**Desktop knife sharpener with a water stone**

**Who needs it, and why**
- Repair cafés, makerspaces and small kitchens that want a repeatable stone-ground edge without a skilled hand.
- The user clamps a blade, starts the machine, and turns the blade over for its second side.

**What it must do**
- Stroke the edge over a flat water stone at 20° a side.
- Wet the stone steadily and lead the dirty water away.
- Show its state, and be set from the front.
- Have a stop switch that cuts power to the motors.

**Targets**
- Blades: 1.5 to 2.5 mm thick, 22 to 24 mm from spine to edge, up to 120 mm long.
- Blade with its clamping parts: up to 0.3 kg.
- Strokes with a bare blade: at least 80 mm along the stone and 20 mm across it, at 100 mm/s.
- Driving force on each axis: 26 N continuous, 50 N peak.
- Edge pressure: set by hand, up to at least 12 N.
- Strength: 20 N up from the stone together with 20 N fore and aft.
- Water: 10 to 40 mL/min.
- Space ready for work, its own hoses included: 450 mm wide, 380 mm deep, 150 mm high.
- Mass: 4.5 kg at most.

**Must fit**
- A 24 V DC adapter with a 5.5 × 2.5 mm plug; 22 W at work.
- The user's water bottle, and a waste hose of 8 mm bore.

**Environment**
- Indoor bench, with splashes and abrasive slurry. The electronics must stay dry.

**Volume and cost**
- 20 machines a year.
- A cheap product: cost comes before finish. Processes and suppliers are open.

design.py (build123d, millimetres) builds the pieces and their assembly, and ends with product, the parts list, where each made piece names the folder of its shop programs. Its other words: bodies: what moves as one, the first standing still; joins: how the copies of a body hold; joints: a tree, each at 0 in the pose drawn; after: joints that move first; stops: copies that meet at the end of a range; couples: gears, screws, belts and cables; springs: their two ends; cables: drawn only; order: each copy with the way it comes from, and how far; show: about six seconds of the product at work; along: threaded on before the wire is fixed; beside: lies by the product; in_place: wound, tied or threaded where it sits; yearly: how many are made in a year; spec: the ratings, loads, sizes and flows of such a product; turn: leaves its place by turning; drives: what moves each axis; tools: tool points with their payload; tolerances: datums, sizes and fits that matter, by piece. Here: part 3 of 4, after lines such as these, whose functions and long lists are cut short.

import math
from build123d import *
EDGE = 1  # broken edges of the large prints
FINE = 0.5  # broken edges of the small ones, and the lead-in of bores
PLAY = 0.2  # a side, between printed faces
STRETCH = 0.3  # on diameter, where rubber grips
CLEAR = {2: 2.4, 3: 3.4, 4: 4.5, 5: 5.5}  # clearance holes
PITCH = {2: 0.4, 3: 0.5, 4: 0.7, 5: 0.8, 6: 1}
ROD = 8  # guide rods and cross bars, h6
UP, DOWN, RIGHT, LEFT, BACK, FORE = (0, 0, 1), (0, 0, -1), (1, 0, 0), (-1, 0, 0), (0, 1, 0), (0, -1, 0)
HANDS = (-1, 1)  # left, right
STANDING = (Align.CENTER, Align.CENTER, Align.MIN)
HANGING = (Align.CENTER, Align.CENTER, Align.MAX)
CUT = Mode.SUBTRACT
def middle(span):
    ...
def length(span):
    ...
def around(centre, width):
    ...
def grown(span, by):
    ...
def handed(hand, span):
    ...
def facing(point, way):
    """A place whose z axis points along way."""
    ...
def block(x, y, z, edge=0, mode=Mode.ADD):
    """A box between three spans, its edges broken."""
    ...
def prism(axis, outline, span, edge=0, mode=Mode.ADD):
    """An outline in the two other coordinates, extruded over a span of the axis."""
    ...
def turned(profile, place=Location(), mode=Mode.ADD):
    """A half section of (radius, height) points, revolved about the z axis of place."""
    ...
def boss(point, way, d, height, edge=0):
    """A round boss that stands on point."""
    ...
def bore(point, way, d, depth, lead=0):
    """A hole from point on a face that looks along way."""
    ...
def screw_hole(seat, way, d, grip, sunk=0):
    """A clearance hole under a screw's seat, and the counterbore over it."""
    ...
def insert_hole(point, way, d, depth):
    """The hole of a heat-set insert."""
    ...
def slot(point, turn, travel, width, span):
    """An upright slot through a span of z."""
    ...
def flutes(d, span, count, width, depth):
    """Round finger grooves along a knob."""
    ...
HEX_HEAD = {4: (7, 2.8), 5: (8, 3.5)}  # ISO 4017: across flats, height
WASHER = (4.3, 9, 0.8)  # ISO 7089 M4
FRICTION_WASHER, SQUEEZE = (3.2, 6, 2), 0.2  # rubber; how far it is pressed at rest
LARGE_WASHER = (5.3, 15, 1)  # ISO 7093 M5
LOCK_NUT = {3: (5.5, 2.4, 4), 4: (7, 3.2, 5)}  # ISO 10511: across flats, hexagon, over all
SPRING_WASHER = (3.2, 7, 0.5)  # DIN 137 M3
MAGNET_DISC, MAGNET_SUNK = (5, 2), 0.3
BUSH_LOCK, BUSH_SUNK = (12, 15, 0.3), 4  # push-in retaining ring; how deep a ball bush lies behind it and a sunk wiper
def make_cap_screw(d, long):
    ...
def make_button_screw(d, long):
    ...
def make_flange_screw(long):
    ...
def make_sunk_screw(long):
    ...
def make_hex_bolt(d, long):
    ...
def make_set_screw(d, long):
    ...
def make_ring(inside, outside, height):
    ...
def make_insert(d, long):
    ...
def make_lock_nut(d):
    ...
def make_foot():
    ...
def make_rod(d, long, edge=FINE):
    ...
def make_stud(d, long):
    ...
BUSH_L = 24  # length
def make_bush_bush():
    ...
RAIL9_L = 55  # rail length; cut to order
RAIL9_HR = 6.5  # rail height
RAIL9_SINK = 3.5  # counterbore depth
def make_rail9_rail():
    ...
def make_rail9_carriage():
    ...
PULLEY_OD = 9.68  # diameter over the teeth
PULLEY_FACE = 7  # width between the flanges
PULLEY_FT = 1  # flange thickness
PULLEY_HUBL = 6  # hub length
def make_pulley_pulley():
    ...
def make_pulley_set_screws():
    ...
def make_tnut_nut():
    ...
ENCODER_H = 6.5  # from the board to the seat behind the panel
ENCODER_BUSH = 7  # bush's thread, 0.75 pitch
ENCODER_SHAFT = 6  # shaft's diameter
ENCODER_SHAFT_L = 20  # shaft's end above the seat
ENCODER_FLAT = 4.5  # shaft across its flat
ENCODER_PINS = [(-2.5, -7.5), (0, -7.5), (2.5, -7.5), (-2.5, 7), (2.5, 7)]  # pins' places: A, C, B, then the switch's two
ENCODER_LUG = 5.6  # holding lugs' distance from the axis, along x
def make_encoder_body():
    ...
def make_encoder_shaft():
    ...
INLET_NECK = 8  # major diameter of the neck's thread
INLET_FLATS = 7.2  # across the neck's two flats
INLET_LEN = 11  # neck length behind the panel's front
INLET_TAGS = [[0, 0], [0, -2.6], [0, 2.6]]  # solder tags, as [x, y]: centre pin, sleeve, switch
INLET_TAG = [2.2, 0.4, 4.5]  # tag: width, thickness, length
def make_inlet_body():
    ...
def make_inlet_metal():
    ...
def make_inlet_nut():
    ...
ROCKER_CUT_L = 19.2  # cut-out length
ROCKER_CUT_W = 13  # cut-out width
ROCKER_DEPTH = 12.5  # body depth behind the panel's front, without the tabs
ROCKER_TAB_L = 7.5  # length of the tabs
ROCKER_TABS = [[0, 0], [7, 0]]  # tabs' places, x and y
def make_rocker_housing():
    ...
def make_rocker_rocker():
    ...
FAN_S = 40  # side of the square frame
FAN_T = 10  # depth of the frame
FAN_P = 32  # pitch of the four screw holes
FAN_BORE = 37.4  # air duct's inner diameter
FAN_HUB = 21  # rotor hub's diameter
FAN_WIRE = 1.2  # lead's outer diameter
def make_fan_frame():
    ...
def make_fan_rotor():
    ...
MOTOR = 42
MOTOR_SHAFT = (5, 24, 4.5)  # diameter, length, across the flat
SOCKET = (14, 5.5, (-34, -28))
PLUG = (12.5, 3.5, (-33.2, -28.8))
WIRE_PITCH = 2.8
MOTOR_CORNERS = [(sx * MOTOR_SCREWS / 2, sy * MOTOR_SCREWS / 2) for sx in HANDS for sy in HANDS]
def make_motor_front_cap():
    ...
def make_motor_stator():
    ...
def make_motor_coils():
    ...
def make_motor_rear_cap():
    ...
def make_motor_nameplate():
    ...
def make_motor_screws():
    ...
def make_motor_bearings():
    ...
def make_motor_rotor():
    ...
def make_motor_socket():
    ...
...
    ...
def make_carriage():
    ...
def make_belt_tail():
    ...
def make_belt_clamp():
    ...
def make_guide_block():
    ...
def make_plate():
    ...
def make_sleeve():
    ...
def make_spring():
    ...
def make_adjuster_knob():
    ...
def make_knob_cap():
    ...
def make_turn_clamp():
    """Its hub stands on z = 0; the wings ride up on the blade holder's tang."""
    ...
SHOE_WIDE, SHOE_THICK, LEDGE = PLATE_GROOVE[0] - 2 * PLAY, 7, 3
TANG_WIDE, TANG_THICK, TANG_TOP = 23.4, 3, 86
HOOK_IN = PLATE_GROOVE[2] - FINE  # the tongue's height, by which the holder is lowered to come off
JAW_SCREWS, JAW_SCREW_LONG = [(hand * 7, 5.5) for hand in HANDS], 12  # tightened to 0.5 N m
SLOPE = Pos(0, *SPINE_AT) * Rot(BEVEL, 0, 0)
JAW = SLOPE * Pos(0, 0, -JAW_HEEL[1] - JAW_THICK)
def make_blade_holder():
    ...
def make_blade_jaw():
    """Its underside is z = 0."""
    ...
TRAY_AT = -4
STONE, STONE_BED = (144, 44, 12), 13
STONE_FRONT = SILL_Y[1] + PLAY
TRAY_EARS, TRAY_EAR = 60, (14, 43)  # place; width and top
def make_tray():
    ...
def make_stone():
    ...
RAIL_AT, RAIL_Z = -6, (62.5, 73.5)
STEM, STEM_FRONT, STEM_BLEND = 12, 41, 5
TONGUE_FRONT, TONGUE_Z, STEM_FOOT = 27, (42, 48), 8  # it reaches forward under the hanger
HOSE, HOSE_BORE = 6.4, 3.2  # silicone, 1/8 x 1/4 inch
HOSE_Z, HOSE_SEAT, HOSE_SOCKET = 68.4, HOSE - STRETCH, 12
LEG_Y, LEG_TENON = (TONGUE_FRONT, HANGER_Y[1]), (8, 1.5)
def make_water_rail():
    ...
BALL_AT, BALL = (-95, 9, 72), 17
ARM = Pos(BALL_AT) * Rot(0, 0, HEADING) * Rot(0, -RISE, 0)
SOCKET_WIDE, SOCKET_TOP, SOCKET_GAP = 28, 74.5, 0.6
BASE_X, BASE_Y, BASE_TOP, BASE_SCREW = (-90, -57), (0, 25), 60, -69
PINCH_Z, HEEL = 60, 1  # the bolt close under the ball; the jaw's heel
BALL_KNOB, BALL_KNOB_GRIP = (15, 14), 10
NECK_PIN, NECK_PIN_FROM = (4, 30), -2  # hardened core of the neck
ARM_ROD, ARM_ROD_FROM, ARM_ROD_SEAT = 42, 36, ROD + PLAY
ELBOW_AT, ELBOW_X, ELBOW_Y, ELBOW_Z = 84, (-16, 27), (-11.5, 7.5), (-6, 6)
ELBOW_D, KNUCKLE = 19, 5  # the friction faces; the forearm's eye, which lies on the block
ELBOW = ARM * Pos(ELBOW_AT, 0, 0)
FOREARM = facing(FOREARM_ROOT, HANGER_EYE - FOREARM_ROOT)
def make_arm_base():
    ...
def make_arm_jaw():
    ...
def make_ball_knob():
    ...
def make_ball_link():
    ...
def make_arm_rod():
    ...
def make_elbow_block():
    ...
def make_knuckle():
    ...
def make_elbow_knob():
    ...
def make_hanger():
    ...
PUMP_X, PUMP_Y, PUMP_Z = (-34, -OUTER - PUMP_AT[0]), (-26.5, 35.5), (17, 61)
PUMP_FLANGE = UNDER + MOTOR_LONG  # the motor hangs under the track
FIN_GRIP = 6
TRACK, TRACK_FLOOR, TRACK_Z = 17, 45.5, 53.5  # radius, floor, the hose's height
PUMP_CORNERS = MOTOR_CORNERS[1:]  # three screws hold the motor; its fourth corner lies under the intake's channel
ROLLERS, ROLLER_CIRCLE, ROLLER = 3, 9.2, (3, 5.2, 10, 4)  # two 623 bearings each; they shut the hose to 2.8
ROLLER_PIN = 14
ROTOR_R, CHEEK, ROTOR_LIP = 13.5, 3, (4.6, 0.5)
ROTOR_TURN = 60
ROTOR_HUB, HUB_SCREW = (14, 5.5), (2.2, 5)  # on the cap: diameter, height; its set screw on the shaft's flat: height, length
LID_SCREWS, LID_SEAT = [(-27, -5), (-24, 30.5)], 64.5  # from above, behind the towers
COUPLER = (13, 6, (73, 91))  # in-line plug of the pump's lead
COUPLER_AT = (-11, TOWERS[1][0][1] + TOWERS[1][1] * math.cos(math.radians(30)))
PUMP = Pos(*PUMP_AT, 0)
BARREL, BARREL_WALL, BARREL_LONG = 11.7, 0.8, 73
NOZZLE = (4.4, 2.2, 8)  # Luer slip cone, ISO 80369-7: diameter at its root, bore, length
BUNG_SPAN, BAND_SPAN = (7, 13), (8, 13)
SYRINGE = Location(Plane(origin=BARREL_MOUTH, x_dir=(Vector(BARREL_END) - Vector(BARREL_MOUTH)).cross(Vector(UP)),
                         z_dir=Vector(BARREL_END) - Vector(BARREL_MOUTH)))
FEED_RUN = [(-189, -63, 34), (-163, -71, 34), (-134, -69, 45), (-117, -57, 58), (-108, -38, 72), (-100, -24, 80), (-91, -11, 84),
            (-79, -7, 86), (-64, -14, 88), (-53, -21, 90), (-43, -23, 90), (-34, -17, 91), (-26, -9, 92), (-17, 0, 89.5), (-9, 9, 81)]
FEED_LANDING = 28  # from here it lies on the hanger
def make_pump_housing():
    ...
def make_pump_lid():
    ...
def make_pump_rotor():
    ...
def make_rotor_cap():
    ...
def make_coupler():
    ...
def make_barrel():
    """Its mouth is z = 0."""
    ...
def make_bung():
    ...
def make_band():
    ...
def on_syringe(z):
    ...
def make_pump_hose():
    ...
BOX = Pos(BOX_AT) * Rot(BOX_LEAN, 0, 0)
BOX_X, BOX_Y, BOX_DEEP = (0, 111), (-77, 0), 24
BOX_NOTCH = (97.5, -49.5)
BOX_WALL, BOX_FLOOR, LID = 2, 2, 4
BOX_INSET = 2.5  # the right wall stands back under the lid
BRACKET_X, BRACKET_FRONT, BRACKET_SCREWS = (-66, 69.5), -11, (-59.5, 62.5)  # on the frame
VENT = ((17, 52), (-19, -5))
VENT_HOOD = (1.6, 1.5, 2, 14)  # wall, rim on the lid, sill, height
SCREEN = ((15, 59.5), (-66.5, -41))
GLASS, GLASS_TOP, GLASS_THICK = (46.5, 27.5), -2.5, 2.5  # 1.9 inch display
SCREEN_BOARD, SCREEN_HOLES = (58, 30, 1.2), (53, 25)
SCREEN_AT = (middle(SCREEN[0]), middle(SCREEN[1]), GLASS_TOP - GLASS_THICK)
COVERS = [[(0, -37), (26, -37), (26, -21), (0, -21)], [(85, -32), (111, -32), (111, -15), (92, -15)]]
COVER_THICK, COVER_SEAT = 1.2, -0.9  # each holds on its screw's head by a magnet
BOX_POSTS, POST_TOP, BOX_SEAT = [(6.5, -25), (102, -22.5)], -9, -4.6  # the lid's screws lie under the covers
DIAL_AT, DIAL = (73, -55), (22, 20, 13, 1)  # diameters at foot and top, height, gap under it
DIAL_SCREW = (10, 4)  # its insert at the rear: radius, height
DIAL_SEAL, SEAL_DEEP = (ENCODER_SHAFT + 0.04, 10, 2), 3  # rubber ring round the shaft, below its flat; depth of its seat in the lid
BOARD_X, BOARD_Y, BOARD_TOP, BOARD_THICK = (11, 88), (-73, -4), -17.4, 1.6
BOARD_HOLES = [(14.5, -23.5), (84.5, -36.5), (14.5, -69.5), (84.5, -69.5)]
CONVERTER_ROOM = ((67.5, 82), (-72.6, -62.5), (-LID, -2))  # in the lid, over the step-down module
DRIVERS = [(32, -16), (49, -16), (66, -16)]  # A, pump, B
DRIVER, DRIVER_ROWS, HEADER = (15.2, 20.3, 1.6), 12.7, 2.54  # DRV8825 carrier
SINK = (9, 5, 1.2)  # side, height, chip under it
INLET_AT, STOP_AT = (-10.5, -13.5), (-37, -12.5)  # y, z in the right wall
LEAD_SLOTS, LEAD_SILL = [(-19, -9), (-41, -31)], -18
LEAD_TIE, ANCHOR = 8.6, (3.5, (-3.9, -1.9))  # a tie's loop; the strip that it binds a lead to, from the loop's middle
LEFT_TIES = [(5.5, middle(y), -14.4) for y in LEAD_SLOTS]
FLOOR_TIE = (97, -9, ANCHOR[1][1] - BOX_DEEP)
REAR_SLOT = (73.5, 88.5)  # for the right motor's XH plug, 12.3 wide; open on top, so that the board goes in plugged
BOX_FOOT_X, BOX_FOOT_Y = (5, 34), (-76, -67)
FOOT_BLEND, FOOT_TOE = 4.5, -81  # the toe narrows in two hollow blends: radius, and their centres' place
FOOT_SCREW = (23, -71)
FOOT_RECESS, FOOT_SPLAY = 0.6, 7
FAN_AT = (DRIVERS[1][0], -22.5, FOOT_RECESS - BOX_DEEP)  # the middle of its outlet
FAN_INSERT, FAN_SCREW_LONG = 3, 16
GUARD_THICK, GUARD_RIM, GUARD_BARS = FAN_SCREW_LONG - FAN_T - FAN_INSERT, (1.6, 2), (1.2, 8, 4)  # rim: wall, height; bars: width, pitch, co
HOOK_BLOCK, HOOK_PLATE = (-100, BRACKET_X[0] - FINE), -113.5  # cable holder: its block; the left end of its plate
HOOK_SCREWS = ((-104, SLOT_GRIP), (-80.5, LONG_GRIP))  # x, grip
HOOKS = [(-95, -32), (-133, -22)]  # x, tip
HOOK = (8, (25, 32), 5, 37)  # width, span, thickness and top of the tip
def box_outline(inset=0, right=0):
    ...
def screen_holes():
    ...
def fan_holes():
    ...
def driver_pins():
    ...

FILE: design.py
def make_box():
    floor, wall = BOX_FLOOR - BOX_DEEP, BOX_X[1] - BOX_INSET
    with BuildPart() as box:
        with Locations(BOX.inverse()):  # the bracket stands square on the beam
            block(BRACKET_X, (BRACKET_FRONT, FRONT), (BEAM_TOP - BEAM, BEAM_TOP), EDGE)
            block(grown(BRACKET_SCREWS, -8), (FRONT - EDGE, FRONT + 1.5), around(FRONT_BEAM[1], KEY[1]), EDGE)
            for x in BRACKET_SCREWS:
                screw_hole((x, FRONT - LONG_GRIP, FRONT_BEAM[1]), FORE, 4, LONG_GRIP, FRONT - LONG_GRIP - BRACKET_FRONT)
        split(bisect_by=Plane.XY.offset(-BOX_DEEP))
        prism("z", box_outline(right=BOX_INSET), (-BOX_DEEP, EDGE - LID), EDGE)
        block(grown(BOX_X, PLAY), grown(BOX_Y, PLAY), (-LID, 0), mode=CUT)
        prism("z", box_outline(BOX_WALL, BOX_INSET), (floor, 0), mode=CUT)
        for (x, y), side in zip(BOX_POSTS, (BOX_WALL, wall - BOX_WALL)):
            boss((x, y, floor), UP, 8, POST_TOP - floor)
            block(tuple(sorted((x, side))), around(y, 8), (floor, POST_TOP))
            insert_hole((x, y, POST_TOP), UP, 3, 7.5)
        for x, y in BOARD_HOLES:
            boss((x, y, floor), UP, 7, BOARD_TOP - BOARD_THICK - floor)
            insert_hole((x, y, BOARD_TOP - BOARD_THICK), UP, 3, BOX_DEEP)
        for y in LEAD_SLOTS:
            block((0, BOX_WALL), y, (LEAD_SILL, 0), mode=CUT)
        wide, (low, high) = ANCHOR
        for x, y, z in LEFT_TIES:
            prism("y", [(0, z + low), (x + 2.2, z + low), (x + 2.2, z + low - 1.5), (x + 4, z + low - 1.5), (x + 4, z + high), (0, z + high)],
                  around(y, wide))
        for hand in HANDS:
            block(around(FLOOR_TIE[0], 4.4), [FLOOR_TIE[1] + y for y in handed(hand, (wide / 2, 6))], (-BOX_DEEP, floor), mode=CUT)
        block(REAR_SLOT, (-BOX_WALL, 7), (-BOX_DEEP, -10), mode=CUT)
        block(REAR_SLOT, (-BOX_WALL, FINE), (-BOX_DEEP, 0), mode=CUT)
        with BuildSketch(Plane.YZ.offset(wall)):
            with Locations(INLET_AT):
                Circle((INLET_NECK + PLAY) / 2)
                Rectangle(2 * INLET_NECK, INLET_FLATS + PLAY, mode=Mode.INTERSECT)  # the socket's two flats
        extrude(amount=-BOX_WALL, mode=CUT)
        block((wall - BOX_WALL, wall), around(STOP_AT[0], ROCKER_CUT_L), around(STOP_AT[1], ROCKER_CUT_W), mode=CUT)
        block(grown(BOX_FOOT_X, PLAY), grown(BOX_FOOT_Y, PLAY), (-BOX_DEEP, FOOT_RECESS - BOX_DEEP), mode=CUT)
        screw_hole((*FOOT_SCREW, floor), UP, 3, BOX_FLOOR)
        block(around(FAN_AT[0], FAN_S + 2 * PLAY), around(FAN_AT[1], FAN_S + 2 * PLAY), (-BOX_DEEP, FAN_AT[2]), mode=CUT)
        bore(FAN_AT, DOWN, FAN_BORE, BOX_FLOOR)
        for x, y in fan_holes():
            boss((x, y, FAN_AT[2]), UP, 7, FAN_INSERT)
            insert_hole((x, y, FAN_AT[2] + FAN_INSERT), UP, 3, FAN_INSERT)
    return box.part


def make_fan_guard():
    """It lies on the fan's inlet at z = 0, and its rim locates it on the frame."""
    inside, (wall, rim), (bar, pitch, count) = around(0, FAN_S + 2 * PLAY), GUARD_RIM, GUARD_BARS
    with BuildPart() as guard:
        block(grown(inside, wall), grown(inside, wall), (-rim, GUARD_THICK), FINE)
        block(inside, inside, (-rim, 0), mode=CUT)
        with BuildSketch():
            Circle(FAN_BORE / 2)
            with GridLocations(pitch, 0, count, 1):
                Rectangle(bar, FAN_BORE, mode=CUT)
            with GridLocations(0, pitch, 1, count):
                Rectangle(FAN_BORE, bar, mode=CUT)
            with GridLocations(FAN_P, FAN_P, 2, 2):
                Circle(CLEAR[3] / 2)
        extrude(amount=GUARD_THICK, mode=CUT)
    return guard.part


def make_box_lid():
    with BuildPart() as lid:
        prism("z", box_outline(), (-LID, 0), EDGE)
        inside = BOX_WALL + PLAY  # two ribs locate it in the box
        block((inside, BOX_NOTCH[0] - inside), (BOX_Y[0] + inside, BOX_Y[0] + inside + 2), (-LID - 2, -EDGE), FINE)
        block((inside, REAR_SLOT[1]), (-inside - 2, -inside), (-LID - 2, -EDGE), FINE)
        for x, y in BOX_POSTS:
            boss((x, y, -LID), DOWN, 8.6, -LID - POST_TOP)
            screw_hole((x, y, BOX_SEAT), UP, 3, -POST_TOP, -BOX_SEAT)
        for x, y in screen_holes():
            boss((x, y, -LID), DOWN, 6, -LID - SCREEN_AT[2])
            insert_hole((x, y, SCREEN_AT[2]), DOWN, 2, 4)
        block(*CONVERTER_ROOM, mode=CUT)
        block(*SCREEN, (-LID, 0), mode=CUT)
        chamfer([e for w in lid.faces().sort_by(Axis.Z)[-1].inner_wires() for e in w.edges().filter_by(GeomType.LINE)], EDGE)
        block(around(SCREEN_AT[0], GLASS[0] + 2 * PLAY), around(SCREEN_AT[1], GLASS[1] + 2 * PLAY), (SCREEN_AT[2], GLASS_TOP + PLAY), mode=CUT)
        block(*VENT, (-LID, 0), mode=CUT)  # its edge stays sharp, as the hood's seat
        bore((*DIAL_AT, 0), UP, ENCODER_BUSH + 2 * PLAY, LID)
        bore((*DIAL_AT, 0), UP, DIAL_SEAL[1] - STRETCH, SEAL_DEEP)
        for outline in COVERS:
            with BuildSketch(Plane.XY.offset(-COVER_THICK)):
                Polygon(*outline, align=None)
                offset(amount=PLAY, kind=Kind.INTERSECTION)
            extrude(amount=COVER_THICK, mode=CUT)
    return lid.part


def make_vent_hood():
    """Its neck stands in the lid's vent, and its mouth looks down the slope, away from the stone."""
    (x, y), (wall, rim, sill, top) = VENT, VENT_HOOD
    inside = [grown(span, -PLAY - wall) for span in VENT]
    with BuildPart() as hood:
        block(grown(x, rim), grown(y, rim), (0, top), FINE)
        block(grown(x, -PLAY), grown(y, -PLAY), (-LID, EDGE))
        block(*inside, (-LID, top - wall), mode=CUT)
        block(inside[0], (y[0] - rim, inside[1][1]), (sill, top - wall), mode=CUT)
    return hood.part


def screw_cover(outline, screw):
    with BuildSketch(Plane.XY.offset(-COVER_THICK), mode=Mode.PRIVATE) as plan:
        Polygon(*outline, align=None)
        fillet(plan.vertices(), EDGE)
    extrude(plan.sketch, amount=COVER_THICK)
    bore((*screw, -COVER_THICK), DOWN, MAGNET_DISC[0] + PLAY, COVER_THICK + COVER_SEAT)


def make_left_cover():
    with BuildPart() as cover:
        screw_cover(COVERS[0], BOX_POSTS[0])
    return cover.part


def make_right_cover():
    with BuildPart() as cover:
        screw_cover(COVERS[1], BOX_POSTS[1])
    return cover.part


def make_box_foot():
    bench, (y0, y1) = Plane(BOX.inverse()), BOX_FOOT_Y
    with BuildPart() as foot:
        prism("x", [(y0, FOOT_RECESS - BOX_DEEP), (y0, -BOX_DEEP - EDGE), (y0 - FOOT_SPLAY, -2 * BOX_DEEP), (y1, -2 * BOX_DEEP),
                    (y1, FOOT_RECESS - BOX_DEEP)], BOX_FOOT_X)
        for x in BOX_FOOT_X:
            slot((x, FOOT_TOE - FOOT_BLEND), 90, 2 * FOOT_BLEND, 2 * FOOT_BLEND, (-2 * BOX_DEEP, 0))
        split(bisect_by=bench)
        chamfer(foot.faces().sort_by(Axis.Z)[0].edges(), FINE)
        insert_hole((*FOOT_SCREW, FOOT_RECESS - BOX_DEEP), UP, 3, 7.5)
    return foot.part

def make_dial():
    foot, top, high, gap = DIAL
    shaft_top = BOARD_TOP + ENCODER_H + ENCODER_SHAFT_L - gap
    with BuildPart() as dial:
        turned([(0, 0), (foot / 2, 0), (foot / 2, high - 3), (top / 2, high - EDGE), (top / 2 - EDGE, high), (0, high)])
        flutes(foot, (1.5, high), 14, 3.6, 0.4)
        bore((0, 0, 0), DOWN, ENCODER_SHAFT + PLAY, shaft_top, 0.3)
        insert_hole((0, foot / 2, DIAL_SCREW[1]), BACK, 3, foot / 2)
    return dial.part


def make_display_glass():
    with BuildPart() as glass:
        Box(*GLASS, GLASS_THICK, align=STANDING)
    return glass.part


def make_display_board():
    with BuildPart() as board:
        Box(*SCREEN_BOARD, align=HANGING)
        with GridLocations(*SCREEN_HOLES, 2, 2):
            Hole(CLEAR[2] / 2)
        with Locations((0, SCREEN_BOARD[1] / 2 - 5, -SCREEN_BOARD[2])):
            Box(18, 7, 4.8, align=HANGING)  # JST PH socket, eight ways
    return board.part


def make_driver():
    """It stands on the board at z = 0."""
    with BuildPart() as driver:
        with Locations((0, 0, HEADER)):
            Box(*DRIVER, align=STANDING)
        with GridLocations(DRIVER_ROWS, 0, 2, 1):
            Box(HEADER - 0.1, 8 * HEADER - 0.1, HEADER, align=STANDING)
        with Locations((0, 0, -3)):
            with driver_pins():
                Box(0.64, 0.64, 3 + HEADER + DRIVER[2] + EDGE, align=STANDING)
        with Locations((0, 0, HEADER + DRIVER[2])):
            Box(4.4, 9.7, SINK[2], align=STANDING)
    return driver.part


def make_heat_sink():
    side, high, _ = SINK
    with BuildPart() as sink:
        Box(side, side, high, align=STANDING)
        with Locations((0, 0, 1.2)):
            with GridLocations(2, 0, 4, 1):
                Box(1.2, side, high, align=STANDING, mode=CUT)
            with GridLocations(0, 2.4, 1, 3):
                Box(side, 0.8, high, align=STANDING, mode=CUT)
    return sink.part


def make_board():
    """Its underside is z = 0."""
    with BuildPart() as board:
        with BuildSketch():
            with Locations((middle(BOARD_X), middle(BOARD_Y))):
                Rectangle(length(BOARD_X), length(BOARD_Y))
            with Locations(*BOARD_HOLES):
                Circle(3.2 / 2, mode=CUT)
            with Locations(*DRIVERS):
                with driver_pins():
                    Circle(1 / 2, mode=CUT)
            with Locations(DIAL_AT):
                with Locations(*ENCODER_PINS):
                    Circle(1 / 2, mode=CUT)
                with GridLocations(2 * ENCODER_LUG, 0, 2, 1):
                    SlotOverall(2.8, 1.5, rotation=90, mode=CUT)
        extrude(amount=BOARD_THICK)
    return board.part


def make_cable_holder():
    wide, z, thick, top = HOOK
    skin = (FRONT - SLOT_GRIP, FRONT)
    with BuildPart() as holder:
        block(HOOK_BLOCK, (BRACKET_FRONT, FRONT), (z[0], BEAM_TOP), EDGE)
        block((HOOK_PLATE, HOOKS[0][0]), skin, (z[0], BEAM_TOP), EDGE)
        block((HOOKS[1][0] - wide / 2, HOOKS[0][0]), skin, (z[0], top), EDGE)
        for x, tip in HOOKS:
            block(around(x, wide), (tip, FRONT), z, EDGE)
            block(around(x, wide), (tip, tip + thick), (z[0], top), EDGE)
        for x, grip in HOOK_SCREWS:
            screw_hole((x, FRONT - grip, FRONT_BEAM[1]), FORE, 4, grip, FRONT - grip - BRACKET_FRONT)
    return holder.part


def make_cable_tie(bundle):
    with BuildPart() as tie:
        Cylinder(bundle / 2 + 1, 3.6)
        block(around(0, 5.5), (bundle / 2, bundle / 2 + 4.5), around(0, 6), FINE)
        Hole(bundle / 2)
    return tie.part


# ---------------------------------------------------------------- places

def along(point, way, x_dir=RIGHT):
    return Location(Plane(origin=point, x_dir=x_dir, z_dir=way))


def point_of(place, *local):
    return list((place * Pos(*(local or (0, 0, 0)))).position)


def way_of(place, way=UP):
    return list(Vector(point_of(place, *way)) - Vector(point_of(place)))


CARRIAGE, TRAY, RAIL, BALL_SOCKET = Pos(CARRIAGE_AT, 0, 0), Pos(TRAY_AT, 0, 0), Pos(RAIL_AT, 0, 0), Pos(*BALL_AT[:2], 0)
# Set aside, the blade holder lies on its back, on the edges of tongue and tang. At work it is at CARRIAGE.
TONGUE_EDGE, TANG_EDGE = Vector(0, PLATE_GROOVE[1][1] - PLAY, PLATE_Z[0] + HOOK_IN - FINE), Vector(0, PLATE_Y[0], TANG_TOP)
SET_ASIDE = (Pos(-middle(HOUSING_X) - 3, REAR + EDGE + LEDGE + HOOK_IN, 0) * Rot(-(TANG_EDGE - TONGUE_EDGE).get_angle(Vector(BACK)), 0, 0)
             * Pos(-TONGUE_EDGE))
MOTORS = [Pos(hand * MOTOR_AT[0], MOTOR_AT[1], PEDESTAL_TOP) * Rot(0, 180, 0) for hand in HANDS]
MOTORS.append(PUMP * Pos(0, 0, PUMP_FLANGE) * Rot(0, 0, 180))  # A, B, pump
PULLEY_MID = PULLEY_HUBL + PULLEY_FT + PULLEY_FACE / 2
PULLEYS = [Pos(-MOTOR_AT[0], MOTOR_AT[1], LEVEL[-1] - PULLEY_MID), Pos(*MOTOR_AT, LEVEL[1] + PULLEY_MID) * Rot(0, 180, 0)]
# Each axle has an idler on one level and a spool on the other: (x, y, the idler's belt, toothed). Four rear, four on the gantry.
AXLES = [(hand * x, y, hand * own, teeth) for axles, kinds in ((REAR_AXLES, ((1, True), (-1, True))), (GANTRY_AXLES, ((1, False), (-1, True))))
         for hand in HANDS for (x, y), (own, teeth) in zip(axles, kinds)]
BEAM_SEATS = [facing((hand * (INNER + BEAM_GRIP), *at), (hand, 0, 0)) for hand in HANDS for at in (FRONT_BEAM, REAR_BEAM)]
TIES = [(hand * TIE_X, z) for hand in HANDS for z in TIE_Z]
SWITCHES = [along(X_HOME, DOWN, BACK), along(Y_HOME, BACK, UP)]
JACKS = [facing((hand * MOTOR_AT[0], MOTOR_AT[1] + MOTOR / 2, JACK_Z), BACK) for hand in HANDS]
SLOT_SEATS = ([along((TRAY_AT + hand * TRAY_EARS, BEAM_BACK, FRONT_BEAM[1]), BACK) for hand in HANDS]
              + [along((x, FRONT, FRONT_BEAM[1]), FORE) for x in (*dict(HOOK_SCREWS), *BRACKET_SCREWS)]
              + [along((BASE_SCREW, FRONT_BEAM[0], BEAM_TOP), UP)])  # the first three take short screws
MOTOR_SEATS = ([place * Pos(x, y, MOTOR_PLATE) for place in MOTORS[:2] for x, y in MOTOR_CORNERS]  # these eight lie in slots
               + [PUMP * Pos(x, y, PUMP_FLANGE + MOTOR_PLATE) for x, y in PUMP_CORNERS])
X_BUSHES = [CARRIAGE * facing(mouth, -Vector(way)) * Pos(0, 0, BUSH_SUNK) for mouth, way in carriage_bush_seats()]
Y_BUSHES = [facing((hand * Y_ROD[0], y, Y_ROD[1]), way) for hand in HANDS for y, way in ((END_BUSHES[0], BACK), (END_BUSHES[1] + BUSH_L, FORE))]
POSTS = [CARRIAGE * Pos(hand * POST_AT[0], POST_AT[1], 0) for hand in HANDS]
FLOAT_RAIL, FLOAT_BLOCK = (CARRIAGE * along((0, PLATE_Y[1], z), BACK, UP) for z in (FLOAT_RAIL_Z, FLOAT_BLOCK_Z))
FLOAT_RAIL_SEATS = [CARRIAGE * facing((0, PLATE_Y[1], z), BACK) for z in FLOAT_RAIL_SCREWS]
DOG_PLACES = [CARRIAGE * Pos(x, PLATE_Y[0], z) * Rot(90, 0, 0) * Rot(0, 0, turn) for (x, z), turn in DOGS]
CLAMP_PLACES = [CARRIAGE * facing((hand * x, EAR_Y[1], middle(EAR_Z)), BACK) for hand in HANDS for x in CLAMP_SCREWS]
ROTOR = MOTORS[2] * Pos(0, 0, TRACK_Z - ROLLER[3] - ROTOR_LIP[1] - PUMP_FLANGE)
ROTOR_CAP = ROTOR * Pos(0, 0, 2 * (ROLLER[3] + ROTOR_LIP[1]))
HUB_SIDE = ROTOR_CAP * facing((0, 0, CHEEK + HUB_SCREW[0]), BACK)
ROLLER_PLACES = [ROTOR * Rot(0, 0, ROTOR_TURN + 360 / ROLLERS * k) * Pos(ROLLER_CIRCLE, 0, ROTOR_LIP[1] + ROLLER[3]) for k in range(ROLLERS)]
PINCH = facing((BALL_AT[0], BALL_AT[1] - SOCKET_WIDE / 2, PINCH_Z), FORE)
ELBOW_TOP = ELBOW * Pos(0, 0, ELBOW_Z[1] + KNUCKLE)
INLET, STOP = (BOX * along((BOX_X[1] - BOX_INSET, *at), RIGHT, x_dir) for at, x_dir in ((INLET_AT, BACK), (STOP_AT, FORE)))
ENCODER = BOX * Pos(*DIAL_AT, BOARD_TOP + ENCODER_H)
FAN = BOX * along(FAN_AT, DOWN, BACK)  # its leads leave to the left
DIAL_SIDE = BOX * facing((*DIAL_AT, DIAL[3] + DIAL_SCREW[1]), BACK)
LEAD_TIES = [*[BOX * along(at, RIGHT, BACK) for at in LEFT_TIES], BOX * along(FLOOR_TIE, RIGHT, FORE)]
COUPLER_PLACE = PUMP * Pos(*COUPLER_AT, 0)

# The leads' spare length hangs on the two hooks as a coil, which runs clockwise from its left end.
COIL_LINE = Spline((-150, -13, 26), (-141, -11, 38), (-125, -12, 41), (-110, -17, 42), (-95, -21, 41), (-83, -23, 29), (-90, -22, 14),
                   (-108, -19, 11), (-127, -17, 10), (-144, -14, 14), periodic=True)
BUNDLE, TIES_AT = 12, (0.185, 0.39, 0.235)  # its thickness under a tie; the ties' places along it


def on_coil(at):
    way = COIL_LINE % (at % 1)
    return along(COIL_LINE @ (at % 1), way, Vector(0, -1, 1).cross(way))


if __name__ == "__main__":
    beam, collar, foot, belt, spool, wiper = make_beam(), make_collar(), make_foot(), make_belt(), make_spool(), make_wiper()
    y_rod, x_rod, bush, slot_nut = make_rod(ROD, length(Y_ROD_SPAN)), make_rod(ROD, X_ROD_LONG), make_bush_bush(), make_tnut_nut()
    front_cap, stator, coils, rear_cap = make_motor_front_cap(), make_motor_stator(), make_motor_coils(), make_motor_rear_cap()
    nameplate, motor_ties, bearings = make_motor_nameplate(), make_motor_screws(), make_motor_bearings()
    rotor, socket, pulley, pulley_screws = make_motor_rotor(), make_motor_socket(), make_pulley_pulley(), make_pulley_set_screws()
    idler_sleeve, wheel = make_idler_sleeve(), {teeth: make_idler_wheel(teeth) for teeth in (True, False)}
    reed, magnet, bush_lock, spring_washer = make_rod(*REED, 0.3), make_rod(*MAGNET_DISC, 0.2), make_ring(*BUSH_LOCK), make_ring(*SPRING_WASHER)
    tail, belt_clamp, post, spring = make_belt_tail(), make_belt_clamp(), make_stud(POST_D, POST_LONG), make_spring()
    axle, spacer, jaw_screw = make_stud(3, AXLE_LONG), make_ring(*SPACER), make_flange_screw(JAW_SCREW_LONG)
    shim, lead_tie, lock_nut = make_ring(*SHIM), make_cable_tie(LEAD_TIE), {d: make_lock_nut(d) for d in LOCK_NUT}
    sleeve, knob, knob_cap, turn_clamp = make_sleeve(), make_adjuster_knob(), make_knob_cap(), make_turn_clamp()
    arm_rod, driver, sink, tie = make_arm_rod(), make_driver(), make_heat_sink(), make_cable_tie(BUNDLE)
    pin, inner_ring, outer_ring = make_rod(ROLLER[0], ROLLER_PIN, 0.3), make_ring(*ROLLER[:2], ROLLER[3]), make_ring(ROLLER[1] + 0.1, *ROLLER[2:])
    cap = {size: make_cap_screw(*size) for size in ((2, 4), (3, 8), (3, 10), (3, 12), (3, JACK_LONG), (3, 25), (5, 20))}
    button = {size: make_button_screw(*size) for size in ((3, 5), (3, 8), (3, 10), (3, 12), (3, FAN_SCREW_LONG), (4, 10), (4, 14))}
    insert = {size: make_insert(*size) for size in ((2, 3), (3, FAN_INSERT), (3, 4), (3, 6), (4, 6), (5, 7), (6, 8))}
    tie_rod, washer, friction_washer = make_stud(4, TIE_LONG), make_ring(*WASHER), make_ring(*FRICTION_WASHER)
    rod_screw, collar_screw, large_washer = make_set_screw(3, 10), make_set_screw(4, 4), make_ring(*LARGE_WASHER)

    assembly = Compound(children=[
        Location() * make_left_front_corner(),  # Left front corner-1
        Location() * make_right_front_corner(),  # Right front corner-1
        Location() * make_left_side(),  # Left side-1
        Location() * make_right_side(),  # Right side-1
        Location() * make_left_rear_corner(),  # Left rear corner-1
        Location() * make_right_rear_corner(),  # Right rear corner-1
        Location() * make_left_idler_housing(),  # Left idler housing-1
        Location() * make_right_idler_housing(),  # Right idler housing-1
        *[Pos(0, *at) * beam for at in (FRONT_BEAM, REAR_BEAM)],  # Beam
        *[seat * large_washer for seat in BEAM_SEATS],  # Beam washer
        *[seat * Pos(0, 0, LARGE_WASHER[2]) * cap[5, 20] for seat in BEAM_SEATS],  # Beam screw
        *[facing((x, PEDESTAL_BACK, z), BACK) * insert[4, 6] for x, z in TIES],  # Tie insert
        *[facing((x, REAR, z), BACK) * tie_rod for x, z in TIES],  # Tie rod
        *[facing((x, TIE_SEAT, z), BACK) * washer for x, z in TIES],  # Tie washer
        *[facing((x, TIE_SEAT + WASHER[2], z), BACK) * lock_nut[4] for x, z in TIES],  # Tie nut
        *[Pos(hand * x, y, FOOT_SEAT) * foot for hand in HANDS for x, y in FEET],  # Rubber foot
        facing((-CROSS_ROD_LONG / 2, *CROSS_ROD), RIGHT) * make_rod(ROD, CROSS_ROD_LONG),  # Cross rod-1
        facing((-REAR_BAR_LONG / 2, *REAR_BAR), RIGHT) * make_rod(ROD, REAR_BAR_LONG),  # Rear bar-1
        *[along((hand * (INNER - COLLAR[1] / 2), *REAR_BAR), RIGHT, UP) * collar for hand in HANDS],  # Collar
        *[Pos(hand * (INNER - COLLAR[1] / 2), REAR_BAR[0], REAR_BAR[1] + ROD / 2 + 4) * collar_screw for hand in HANDS],  # Collar screw
        *[facing((hand * Y_ROD[0], Y_ROD_SPAN[0], Y_ROD[1]), BACK) * y_rod for hand in HANDS],  # Y rod
        *[facing((hand * Y_ROD[0], Y_SET_SCREW, UNDER), DOWN) * insert[3, 6] for hand in HANDS],  # Rod insert
        *[facing((hand * Y_ROD[0], Y_SET_SCREW, Y_ROD[1] - ROD / 2 - 10), DOWN) * rod_screw for hand in HANDS],  # Rod screw
        *[seat * Pos(0, 0, -BEAM_SLOT[1][1]) * slot_nut for seat in SLOT_SEATS],  # Hammer nut
        *[seat * Pos(0, 0, SLOT_GRIP) * button[4, 10] for seat in SLOT_SEATS[:3]],  # Slot screw
        *[seat * Pos(0, 0, LONG_GRIP) * button[4, 14] for seat in SLOT_SEATS[3:]],  # Long slot screw
        *[place * reed for place in SWITCHES],  # Home switch
        Location() * make_plate_holder(),  # Plate holder-1
        Pos(DRESSER_AT) * make_dressing_plate(),  # Dressing plate-1
        *[facing((x, REAR, z), BACK) * insert[3, 6] for x, z in HOLDER_SCREWS],  # Holder insert
        *[facing((x, REAR + 4, z), BACK) * cap[3, 10] for x, z in HOLDER_SCREWS],  # Holder screw

        *[place * front_cap for place in MOTORS],  # Motor front cap
        *[place * stator for place in MOTORS],  # Motor stator
        *[place * coils for place in MOTORS],  # Motor coils
        *[place * rear_cap for place in MOTORS],  # Motor rear cap
        *[place * nameplate for place in MOTORS],  # Motor nameplate
        *[place * motor_ties for place in MOTORS],  # Motor through screws
        *[place * bearings for place in MOTORS],  # Motor bearings
        *[place * socket for place in MOTORS],  # Motor plug
        *[place * rotor for place in MOTORS],  # Motor rotor
        *[seat * spring_washer for seat in MOTOR_SEATS[:8]],  # Motor washer
        *[seat * Pos(0, 0, SPRING_WASHER[2] if k < 8 else 0) * cap[3, 8] for k, seat in enumerate(MOTOR_SEATS)],  # Motor screw
        *[place * Pos(0, 0, TENSION) * Rot(180, 0, 0) * insert[3, 6] for place in JACKS],  # Jack insert
        *[place * Pos(0, 0, JACK_LONG) * cap[3, JACK_LONG] for place in JACKS],  # Jack screw
        *[place * pulley for place in PULLEYS],  # Pulley
        *[place * pulley_screws for place in PULLEYS],  # Pulley set screws
        *[Pos(0, 0, LEVEL[hand]) * Rot(0, 90 + 90 * hand, 0) * belt for hand in HANDS],  # Belt
        *[Pos(x, y, CORNER_TOP) * insert[3, 4] for x, y, _, _ in AXLES],  # Axle insert
        *[Pos(x, y, AXLE_TOP) * axle for x, y, _, _ in AXLES],  # Axle
        *[Pos(x, y, AXLE_SEAT) * lock_nut[3] for x, y, _, _ in AXLES],  # Axle nut
        *[facing((x, y, STACK_Z[side < 0]), (0, 0, side)) * spacer for x, y, side, _ in AXLES],  # Idler spacer
        *[Pos(x, y, LEVEL[side]) * idler_sleeve for x, y, side, teeth in AXLES if teeth],  # Toothed idler sleeve
        *[Pos(x, y, LEVEL[side]) * wheel[teeth] for x, y, side, teeth in AXLES if teeth],  # Toothed idler
        *[Pos(x, y, LEVEL[side]) * idler_sleeve for x, y, side, teeth in AXLES if not teeth],  # Smooth idler sleeve
        *[Pos(x, y, LEVEL[side]) * wheel[teeth] for x, y, side, teeth in AXLES if not teeth],  # Smooth idler
        *[facing((x, y, STACK_Z[side > 0]), (0, 0, -side)) * spool for x, y, side, _ in AXLES],  # Spool

        Location() * make_left_gantry_end(),  # Left gantry end-1
        Location() * make_right_gantry_end(),  # Right gantry end-1
        Location() * make_left_gantry_cap(),  # Left gantry cap-1
        Location() * make_right_gantry_cap(),  # Right gantry cap-1
        *[place * bush for place in Y_BUSHES],  # Y bush
        *[place * Pos(0, 0, -BUSH_LOCK[2]) * bush_lock for place in Y_BUSHES + X_BUSHES],  # Bush ring
        *[place * Pos(0, 0, MAGNET_SUNK) * magnet for place in (facing(Y_MAGNET, FORE), CARRIAGE * facing(X_MAGNET, UP))],  # Home magnet
        *[place * Pos(0, 0, -BUSH_LOCK[2]) * Rot(180, 0, 0) * wiper for place in Y_BUSHES + X_BUSHES],  # Wiper
        *[facing((-X_ROD_LONG / 2, y, X_ROD_Z), RIGHT) * x_rod for y in X_RODS],  # X rod

        CARRIAGE * make_carriage(),  # Carriage-1
        *[place * bush for place in X_BUSHES],  # X bush
        *[CARRIAGE * Pos(hand * middle(EAR_X), CROSS_RUN, z) * tail for hand in HANDS for z in LEVEL.values()],  # Belt end
        *[CARRIAGE * Pos(hand * middle(EAR_X), CROSS_RUN, middle(EAR_Z)) * belt_clamp for hand in HANDS],  # Belt clamp
        *[place * insert[3, 6] for place in CLAMP_PLACES],  # Belt clamp insert
        *[place * Pos(0, 0, CLAMP_THICK) * cap[3, 10] for place in CLAMP_PLACES],  # Belt clamp screw
        CARRIAGE * make_guide_block(),  # Guide block-1
        *[CARRIAGE * Pos(x, y, CARRIAGE_Z[1]) * insert[3, 6] for x, y in GUIDE_SCREWS + HEEL_SCREWS],  # Guide insert
        *[CARRIAGE * Pos(x, y, GUIDE_SEAT) * cap[3, 25] for x, y in GUIDE_SCREWS],  # Guide screw
        *[CARRIAGE * Pos(x, y, GUIDE_HEEL[1]) * cap[3, 12] for x, y in HEEL_SCREWS],  # Heel screw
        FLOAT_BLOCK * make_rail9_carriage(),  # Float block-1
        *[CARRIAGE * facing((x, FLOAT_ROOM[1][1] + FLOAT_GRIP, z), BACK) * cap[3, 8] for x, z in FLOAT_SCREWS],  # Float block screw
        *[place * Pos(0, 0, CARRIAGE_Z[1]) * insert[6, 8] for place in POSTS],  # Post insert
        *[place * Pos(0, 0, POST_TOP_Z) * post for place in POSTS],  # Post
        CARRIAGE * make_plate(),  # Blade plate-1
        FLOAT_RAIL * make_rail9_rail(),  # Float rail-1
        *[seat * insert[3, 6] for seat in FLOAT_RAIL_SEATS],  # Float rail insert
        *[seat * Pos(0, 0, RAIL9_HR - RAIL9_SINK) * cap[3, 8] for seat in FLOAT_RAIL_SEATS],  # Float rail screw
        *[place * Pos(0, 0, SHIM_SEAT) * shim for place in POSTS],  # Spring shim
        *[place * Pos(0, 0, SPRING_Z[0]) * spring for place in POSTS],  # Spring
        *[place * Pos(0, 0, SLEEVE_Z[0]) * sleeve for place in POSTS],  # Adjuster sleeve
        *[place * Pos(0, 0, KNOB_Z[0]) * knob for place in POSTS],  # Adjuster knob
        *[place * Pos(0, 0, KNOB_Z[1] - DOME[3]) * knob_cap for place in POSTS],  # Knob cap
        *[place * turn_clamp for place in DOG_PLACES],  # Turn clamp
        *[CARRIAGE * Pos(x, PLATE_Y[0] + DOG_NUT, z) * Rot(-90, 0, 0) * lock_nut[3] for (x, z), _ in DOGS],  # Turn clamp nut
        *[place * Pos(0, 0, DOG_SEAT - FRICTION_WASHER[2]) * friction_washer for place in DOG_PLACES],  # Friction washer
        *[place * Pos(0, 0, DOG_SEAT) * button[3, 12] for place in DOG_PLACES],  # Turn clamp screw
        SET_ASIDE * make_blade_holder(),  # Blade holder-1
        SET_ASIDE * JAW * make_blade_jaw(),  # Blade jaw-1
        *[SET_ASIDE * SLOPE * Pos(*point, SHOE_THICK) * jaw_screw for point in JAW_SCREWS],  # Jaw screw

        TRAY * make_tray(),  # Tray-1
        TRAY * Pos(0, STONE_FRONT, STONE_BED) * make_stone(),  # Stone-1
        RAIL * make_water_rail(),  # Water rail-1
        RAIL * make_hanger(),  # Hanger-1
        RAIL * facing((0, middle(LEG_Y), TONGUE_Z[1] - LEG_TENON[1]), DOWN) * insert[3, 6],  # Rail insert-1
        RAIL * facing((0, middle(LEG_Y), TONGUE_Z[0]), DOWN) * make_sunk_screw(10),  # Rail screw-1
        BALL_SOCKET * make_arm_base(),  # Arm base-1
        BALL_SOCKET * make_arm_jaw(),  # Arm jaw-1
        PINCH * Pos(0, 0, -SOCKET_WIDE / 2) * insert[4, 6],  # Pinch insert-1
        PINCH * make_ball_knob(),  # Ball knob-1
        PINCH * Pos(0, 0, BALL_KNOB_GRIP) * make_hex_bolt(4, 30),  # Pinch bolt-1
        ARM * make_ball_link(),  # Ball link-1
        ARM * facing((NECK_PIN_FROM, 0, 0), RIGHT) * make_rod(*NECK_PIN, 0.4),  # Neck pin-1
        ARM * facing((ARM_ROD_FROM, 0, 0), RIGHT) * arm_rod,  # Arm rod-1
        FOREARM * arm_rod,  # Arm rod-2
        ELBOW * make_elbow_block(),  # Elbow block-1
        ELBOW * make_knuckle(),  # Knuckle-1
        ELBOW * Pos(0, 0, ELBOW_Z[0] + HEX_HEAD[5][1]) * Rot(180, 0, 0) * make_hex_bolt(5, 30),  # Elbow bolt-1
        ELBOW_TOP * make_elbow_knob(),  # Elbow knob-1
        ELBOW_TOP * Rot(180, 0, 0) * insert[5, 7],  # Elbow insert-1

        PUMP * make_pump_housing(),  # Pump housing-1
        PUMP * make_pump_lid(),  # Pump lid-1
        ROTOR * make_pump_rotor(),  # Pump rotor-1
        ROTOR_CAP * make_rotor_cap(),  # Rotor cap-1
        HUB_SIDE * Pos(0, 0, ROTOR_HUB[0] / 2 - 0.3) * insert[3, 4],  # Rotor insert-1
        HUB_SIDE * Pos(0, 0, MOTOR_SHAFT[2] - MOTOR_SHAFT[0] / 2 + HUB_SCREW[1]) * make_set_screw(3, HUB_SCREW[1]),  # Rotor screw-1
        *[place * Pos(0, 0, -ROLLER_PIN / 2) * pin for place in ROLLER_PLACES],  # Roller pin
        *[place * Pos(0, 0, z) * inner_ring for z in (-ROLLER[3], 0) for place in ROLLER_PLACES],  # Roller inner ring
        *[place * Pos(0, 0, z) * outer_ring for z in (-ROLLER[3], 0) for place in ROLLER_PLACES],  # Roller outer ring
        *[PUMP * Pos(x, y, PUMP_Z[1]) * insert[3, 6] for x, y in LID_SCREWS],  # Pump lid insert
        *[PUMP * Pos(x, y, LID_SEAT) * cap[3, 8] for x, y in LID_SCREWS],  # Pump lid screw
        *[facing((-OUTER, y, z), LEFT) * insert[3, 6] for y, z in PUMP_SCREWS],  # Pump insert
        *[facing((-OUTER - FIN_GRIP, y, z), LEFT) * cap[3, 12] for y, z in PUMP_SCREWS],  # Pump screw
        COUPLER_PLACE * make_coupler(),  # Pump lead plug-1
        Location() * make_pump_hose(),  # Pump hose-1
        SYRINGE * make_barrel(),  # Syringe barrel-1
        SYRINGE * Pos(0, 0, BUNG_SPAN[0]) * make_bung(),  # Syringe bung-1
        SYRINGE * Pos(0, 0, BAND_SPAN[0]) * make_band(),  # Syringe band-1

        BOX * make_box(),  # Control box-1
        BOX * make_box_lid(),  # Box lid-1
        BOX * make_vent_hood(),  # Vent hood-1
        BOX * Pos(*DIAL_AT, -SEAL_DEEP) * make_ring(*DIAL_SEAL),  # Dial seal-1
        BOX * make_left_cover(),  # Left screw cover-1
        BOX * make_right_cover(),  # Right screw cover-1
        *[BOX * facing((x, y, COVER_SEAT), DOWN) * magnet for x, y in BOX_POSTS],  # Cover magnet
        BOX * make_box_foot(),  # Box foot-1
        BOX * Pos(*FOOT_SCREW, FOOT_RECESS - BOX_DEEP) * insert[3, 6],  # Box foot insert-1
        BOX * Pos(*FOOT_SCREW, BOX_FLOOR - BOX_DEEP) * button[3, 8],  # Box foot screw-1
        FAN * make_fan_frame(),  # Fan-1
        FAN * make_fan_rotor(),  # Fan rotor-1
        FAN * Pos(0, 0, FAN_T) * make_fan_guard(),  # Fan guard-1
        *[BOX * Pos(x, y, FAN_AT[2] + FAN_INSERT) * insert[3, FAN_INSERT] for x, y in fan_holes()],  # Fan insert
        *[BOX * facing((x, y, FAN_AT[2] - FAN_T - GUARD_THICK), DOWN) * button[3, FAN_SCREW_LONG] for x, y in fan_holes()],  # Fan screw
        *[BOX * Pos(x, y, POST_TOP) * insert[3, 6] for x, y in BOX_POSTS],  # Box lid insert
        *[BOX * Pos(x, y, BOX_SEAT) * button[3, 10] for x, y in BOX_POSTS],  # Box lid screw

        BOX * Pos(0, 0, BOARD_TOP - BOARD_THICK) * make_board(),  # Controller board-1
        *[BOX * Pos(x, y, BOARD_TOP - BOARD_THICK) * insert[3, 4] for x, y in BOARD_HOLES],  # Board insert
        *[BOX * Pos(x, y, BOARD_TOP) * button[3, 5] for x, y in BOARD_HOLES],  # Board screw
        *[BOX * Pos(x, y, BOARD_TOP) * driver for x, y in DRIVERS],  # Stepper driver
        *[BOX * Pos(x, y, BOARD_TOP + HEADER + DRIVER[2] + SINK[2]) * sink for x, y in DRIVERS],  # Driver heat sink
        ENCODER * make_encoder_body(),  # Encoder-1
        ENCODER * make_encoder_shaft(),  # Encoder shaft-1
        BOX * Pos(*DIAL_AT, DIAL[3]) * make_dial(),  # Dial-1
        DIAL_SIDE * Pos(0, 0, DIAL_SCREW[0]) * insert[3, 4],  # Dial insert-1
        DIAL_SIDE * Pos(0, 0, ENCODER_FLAT - ENCODER_SHAFT / 2 + 8) * make_set_screw(3, 8),  # Dial screw-1
        BOX * Pos(*SCREEN_AT) * make_display_glass(),  # Display glass-1
        BOX * Pos(*SCREEN_AT) * make_display_board(),  # Display module-1
        *[BOX * facing((x, y, SCREEN_AT[2]), DOWN) * insert[2, 3] for x, y in screen_holes()],  # Display insert
        *[BOX * facing((x, y, SCREEN_AT[2] - SCREEN_BOARD[2]), DOWN) * cap[2, 4] for x, y in screen_holes()],  # Display screw
        INLET * make_inlet_body(),  # Supply socket-1
        INLET * make_inlet_metal(),  # Supply socket contacts-1
        INLET * make_inlet_nut(),  # Supply socket nut-1
        STOP * make_rocker_housing(),  # Stop switch-1
        STOP * make_rocker_rocker(),  # Stop switch rocker-1
        Location() * make_cable_holder(),  # Cable holder-1
        *[on_coil(at) * tie for at in TIES_AT[:2]],  # Cable tie
        *[place * lead_tie for place in LEAD_TIES],  # Lead tie
        on_coil(TIES_AT[2]) * tie,  # Black cable tie-1
    ])


# ---------------------------------------------------------------- belts' moving runs, feed hose and wiring

BELT_CORDS, BELT_CORD = 4, BELT_WIDE / 4
WIRE, SIGNAL = 1.9, 1.2  # 0.33 and 0.2 mm2, the largest that JST XH and PH crimps take
HOSE_FINISH = "#eadfbe rubber"
MOTOR_WIRES = ("#1650d0 plastic", "#d81e28 plastic", "#0c8a62 plastic", "black plastic")
PLUG_PITCH, PLUG_HIGH, PLUG_IN = {"XH": 2.5, "PH": 2}, 3, 5  # JST series on the board; the wires' crimps lie so far inside
# Mouth, the way it looks, series and ways. Motors, supply, fan and home switches each have a plug that fits no other kind's socket
BOARD_PLUGS = {"A": ((BOARD_X[0], -13), LEFT, "XH", 4), "pump": ((BOARD_X[0], -35), LEFT, "XH", 4),
               "B": ((middle(REAR_SLOT), BOARD_Y[1]), BACK, "XH", 4), "supply": ((BOARD_X[1], -24.8), RIGHT, "XH", 5),
               "home": ((BOARD_X[0], -50), LEFT, "PH", 4)}
DISPLAY_PLUG, FAN_PLUG, UPRIGHT_HIGH = (60, -43), (40, -35.5), 6  # these two sockets stand upright


def stop_at(body, point, way):
    return [body, [round(c, 2) for c in Vector(point)], [round(c, 3) for c in Vector(way).normalized()]]


def belt_runs():
    runs = []
    for hand, rotor_name in zip(HANDS, "AB"):
        (x, front), (_, rear) = GANTRY_AXLES
        for k in range(BELT_CORDS):
            for side, y, way, r in ((hand, front, 1, IDLER_SMOOTH / 2), (-hand, rear, -1, PULLEY_OD / 2)):
                z, r = LEVEL[hand] + (k - (BELT_CORDS - 1) / 2) * BELT_CORD, r + BELT_CORD / 2
                start = MOTOR_AT[1] + WRAP_RUN if way > 0 else REAR_AXLES[1][1] - WRAP_RUN
                ahead, inward = (0, way, 0), (-side, 0, 0)
                through = [stop_at("frame", (side * (x + BELT_RADIUS), start, z), ahead),
                           stop_at("gantry", (side * (x + r), y, z), ahead), stop_at("gantry", (side * x, y + way * r, z), inward),
                           stop_at("carriage", (CARRIAGE_AT + side * EAR_X[1], CROSS_RUN, z), inward)]
                if way > 0 and k == 0:
                    through.insert(0, stop_at(f"rotor {rotor_name}", (side * (x + BELT_RADIUS), MOTOR_AT[1], z), ahead))
                runs.append({"d": BELT_CORD, "finish": "black rubber", "through": through})
    return runs


def feed_hose():
    """From the syringe to the water rail."""
    way = on_syringe(1) - on_syringe(0)
    free = [on_syringe(BARREL_LONG + NOZZLE[2]), *map(Vector, FEED_RUN), Vector(RAIL_AT, FEED_LANDING, HOSE_Z)]
    through = [stop_at("frame", on_syringe(BARREL_LONG + FINE), way), stop_at("frame", free[0], way)]
    through += [stop_at("frame" if point.X < BALL_AT[0] else "upper arm", point, (point - before).normalized() + (after - point).normalized())
                for before, point, after in zip(free, free[1:], free[2:])]
    through += [stop_at("forearm", (RAIL_AT, y, HOSE_Z), BACK) for y in (FEED_LANDING, STEM_FRONT + EDGE)]
    return {"d": HOSE, "finish": HOSE_FINISH, "through": through}


def row(place, pitch, count=4):
    """Where the wires of a plug lie, and the way that they run there."""
    return [(Vector(point_of(place, (k - (count - 1) / 2) * pitch, 0, 0)), Vector(way_of(place))) for k in range(count)]


def board_plug(name):
    (x, y), way, series, ways = BOARD_PLUGS[name]
    crimps = along(Vector(x, y, BOARD_TOP + PLUG_HIGH) - Vector(way) * PLUG_IN, -Vector(way), Vector(way).cross(Vector(UP)))
    return row(BOX * crimps, PLUG_PITCH[series], ways)


def motor_plug(n):
    place = MOTORS[n] * Pos(0, -MOTOR / 2 - SOCKET[1] - PLUG[1], middle(PLUG[2]))
    return row(place * along((0, 0, 0), FORE, LEFT), WIRE_PITCH)


def coupler_end(z, way):
    return row(COUPLER_PLACE * along((0, COUPLER[1] / 2, z), way), PLUG_PITCH["XH"])


def lead(start, path, end, colours=MOTOR_WIRES, d=WIRE, twist=-10):
    """Wires from one row of pins to another, twisted together by so many degrees from point to point."""
    line = [start[0][0], *map(Vector, path), end[0][0]]
    across = (start[0][0] - start[-1][0]).normalized()
    wires = [[stop_at("frame", *pin)] for pin in start]
    for before, point, after in zip(line, line[1:], line[2:]):
        way = ((point - before).normalized() + (after - point).normalized()).normalized()
        across = (across - way * across.dot(way)).normalized().rotate(Axis((0, 0, 0), way), twist)
        for k, wire in enumerate(wires):
            aside = across.rotate(Axis((0, 0, 0), way), 360 * k / len(wires)) * d / 2 / math.sin(math.pi / len(wires))
            wire.append(stop_at("frame", point + aside, way))
    return [{"d": d, "finish": colour, "through": [*wire, stop_at("frame", *pin)]} for colour, wire, pin in zip(colours, wires, end)]


def coiled(first, last, angle, spread):
    """A lead's turns in the coil. They lie a third of a circle apart round the bundle, and fan out away from the ties."""
    points = []
    for k in range(round(10 * (last - first)) + 1):
        at = first + k / 10
        loose = 1 + spread * math.sin(math.pi * (at - TIES_AT[2] - 0.05)) ** 2
        points.append(point_of(on_coil(at) * Rot(0, 0, angle + 120 * at), 3.6 * loose, 0, 0))
    return points


def wiring():
    home = [row(place * Pos(0, 0, REED[1]), 2, 2) for place in SWITCHES]
    inlet = [(Vector(point_of(INLET, x, y, -INLET_LEN - INLET_TAG[2])), Vector(way_of(INLET, DOWN))) for x, y in INLET_TAGS[:2]]
    rocker = [(Vector(point_of(STOP, x, y, -ROCKER_DEPTH - ROCKER_TAB_L)), Vector(way_of(STOP, DOWN))) for x, y in ROCKER_TABS]
    supply, in_box = board_plug("supply"), lambda *points: [point_of(BOX, *point) for point in points]
    way, low, behind = middle(WIRE_WAY), UNDER + WIRE_DEEP / 2, REAR - WIRE_DEEP / 2
    under_side = [(way, y, low) for y in (165, 130, 100, 72)]
    under_beam = [*under_side, (-117, 46, 8), (-108, 22, 12), (-100, -2, 12), (-82, -16, 14), (-66, -36, 28), *in_box((-1, -37, -11), (6, -37, -11.4), (9.5, -43, -12))]
    pair = ("black plastic", "#0c8a62 plastic")
    return [
        *lead(motor_plug(0), [(-137, 13, 92), (-141, 7, 77), (-143, -2, 58), (-141, -8, 45), *coiled(0.2, 3.5, 0, 1),
                              (-77, -22, 25), (-66, -21, 30), *in_box((0, -14, -14), (7, -14, -14))], board_plug("A"), twist=-35),
        *lead(motor_plug(1), [(132, 13, 91), (126, 7, 80), (116, 0, 67), (98, -4, 52), (82, -5, 41), (73, -6, 30),
                              *in_box((110, -8, -26.6), (101, -9, -26.4), (93, -9, -26.4), (85, -4, -28), (82, 3, -24))], board_plug("B")),
        *lead(motor_plug(2), [(-187, 61, 12), (-194, 66, 26), (-194, 63, 55)], coupler_end(COUPLER[2][0], UP)),
        *lead(coupler_end(COUPLER[2][1], UP), [(-190, 58, 100), (-180, 52, 101), (-177, 40, 96), (-179, 22, 88), (-178, 4, 84), (-171, -17, 74),
                                               (-159, -27, 58), (-144, -29, 48), (-130, -29, 44), (-117, -24, 43), *coiled(0.4, 3.5, 180, 1.3),
                                               (-78, -27, 20), (-66, -32, 25), *in_box((0, -36, -14), (7, -36, -14))], board_plug("pump")),
        *lead(home[0], [(X_HOME[0] - 4, X_HOME[1], low), (way + 0.5, X_HOME[1] - 4, low), *[(x + 1.2, y, z) for x, y, z in under_beam]],
              board_plug("home")[2:], pair, SIGNAL, 0),
        *lead(home[1], [(Y_HOME[0] + 5, behind, Y_HOME[2]), (way - 5, behind, Y_HOME[2]), (way, behind, Y_HOME[2] - 5), (way, behind, 8),
                        (way - 1.2, REAR - 6, low), (way - 1.2, 200, low), *[(x - 1.2, y - 2, z) for x, y, z in under_beam]],
              board_plug("home")[:2], pair, SIGNAL, 0),
        *lead(inlet, in_box((88, -14, -9), (89, -19, -7.5), (94, -21, -10)), supply[:2], ("#d81e28 plastic", "black plastic")),
        *lead(rocker, in_box((81, -39, -10), (82, -32, -7.5), (89, -29.5, -7.5), (94, -28.5, -10)), supply[3:], ("#d81e28 plastic",) * 2),
        *lead(row(BOX * Pos(*DISPLAY_PLUG, BOARD_TOP + UPRIGHT_HIGH), PLUG_PITCH["PH"], 8),  # slack, so that the lid can be laid aside
              in_box((58, -45, -8.8), (54, -52, -10), (49, -62, -10.5), (38, -66, -10.5), (26, -64, -10.5), (26, -58, -10.5), (35, -56, -9.5)),
              row(BOX * Pos(*SCREEN_AT) * along((0, SCREEN_BOARD[1] / 2 - 8.5, -3.6), BACK), PLUG_PITCH["PH"], 8), 2 * MOTOR_WIRES, 0.8),
        *lead(row(FAN * along((0, EDGE - FAN_HUB / 2, FAN_WIRE / 2), FORE), FAN_WIRE, 2),  # under the board and round its left edge
              in_box((32, -23, -21.2), (27, -30, -21), (25, -44, -21), (21.5, -55.5, -21), (13, -58.5, -21), (8, -58.5, -18.5), (7.5, -58.5, -13.5),
                     (11.5, -58, -9.5), (19, -52, -8.6), (23, -42, -8.2), (29, -37.4, -7.2), (34.5, -36.3, -6.1), (38.6, -35.6, -7.7)),
              row(BOX * along((*FAN_PLUG, BOARD_TOP + UPRIGHT_HIGH), DOWN, BACK), PLUG_PITCH["PH"], 2), ("black plastic", "#d81e28 plastic"), FAN_WIRE, 0),
    ]


def copies(name, *numbers):
    return [f"{name}-{n}" for n in numbers or (1,)]


def every(name, count):
    return copies(name, *range(1, count + 1))


def printed(finish, *names):
    return {name: {"folder": name.lower().replace(" ", "_"), "material": "PETG", "finish": finish} for name in names}


def standard(name, *names, **more):
    return {piece: {"bought": name, **more} for piece in names}


def bright(name, *names):
    return standard(name, *names, finish="zinc steel")


def unit(name, material, finish, grams, **more):
    return {"bought": name, "material": material, "finish": finish, "grams": grams, **more}


def thread(male, d, start, end, pitch=None):
    return {"male": male, "d": d, "pitch": pitch or PITCH[d], "from": list(start), "to": list(end)}


def shaft(long):
    return unit(f"hardened linear shaft 8 h6 x {long:g}, hard-chromed", "hardened shaft steel", "ground steel", round(0.39 * long))


def put(what, way, travel):
    return {"put": what, "from": list(way), "travel": travel}


def group(name, steps, way, travel):
    return [{"group": name, "steps": steps}, put([f"@{name}"], way, travel)]


def hinge(name, on, moves, place, **more):
    return {"name": name, "type": "hinge", "on": on, "moves": moves, "at": point_of(place), "axis": way_of(place), **more}


def jigged(datum, bores):
    return {"datums": [list(datum)], "features": [{"at": list(at), "position": 0.05} for at in bores]}


def joined(how, host, guests):
    return [[guest, host, how] for guest in guests]


RED, BLACK, YELLOW, GREY = "#e3121c plastic", "#262728 plastic", "#f2d20c plastic", "#4b4c4e plastic"
STEPPER = "hybrid stepper motor NEMA 17, 42 x 40, 1.8 degrees, 0.42 N m, 1.7 A, with plug"
MOTOR_PARTS = ["Motor front cap", "Motor stator", "Motor coils", "Motor rear cap", "Motor nameplate", "Motor through screws",
               "Motor bearings", "Motor plug", "Motor rotor"]
TIMING_PULLEY = "timing pulley GT2, 16 teeth, 6 mm belt, bore 5"
TOOTHED, SMOOTH = (f"idler GT2, {kind}, 6 mm belt, bore 3, with ball bearings" for kind in ("16 teeth", "smooth"))
TIMING_BELT = "open timing belt GT2 x 6, glass cord"
LM8UU = "linear ball bush 8 x 15 x 24, standard, 274 N"
EC11 = "rotary encoder 11 mm, 20 detents, 20 pulses, shaft 20, push switch"
MINI_RAIL = f"profile rail and carriage miniature 9, standard, {RAIL9_L} long, 1.86 kN"
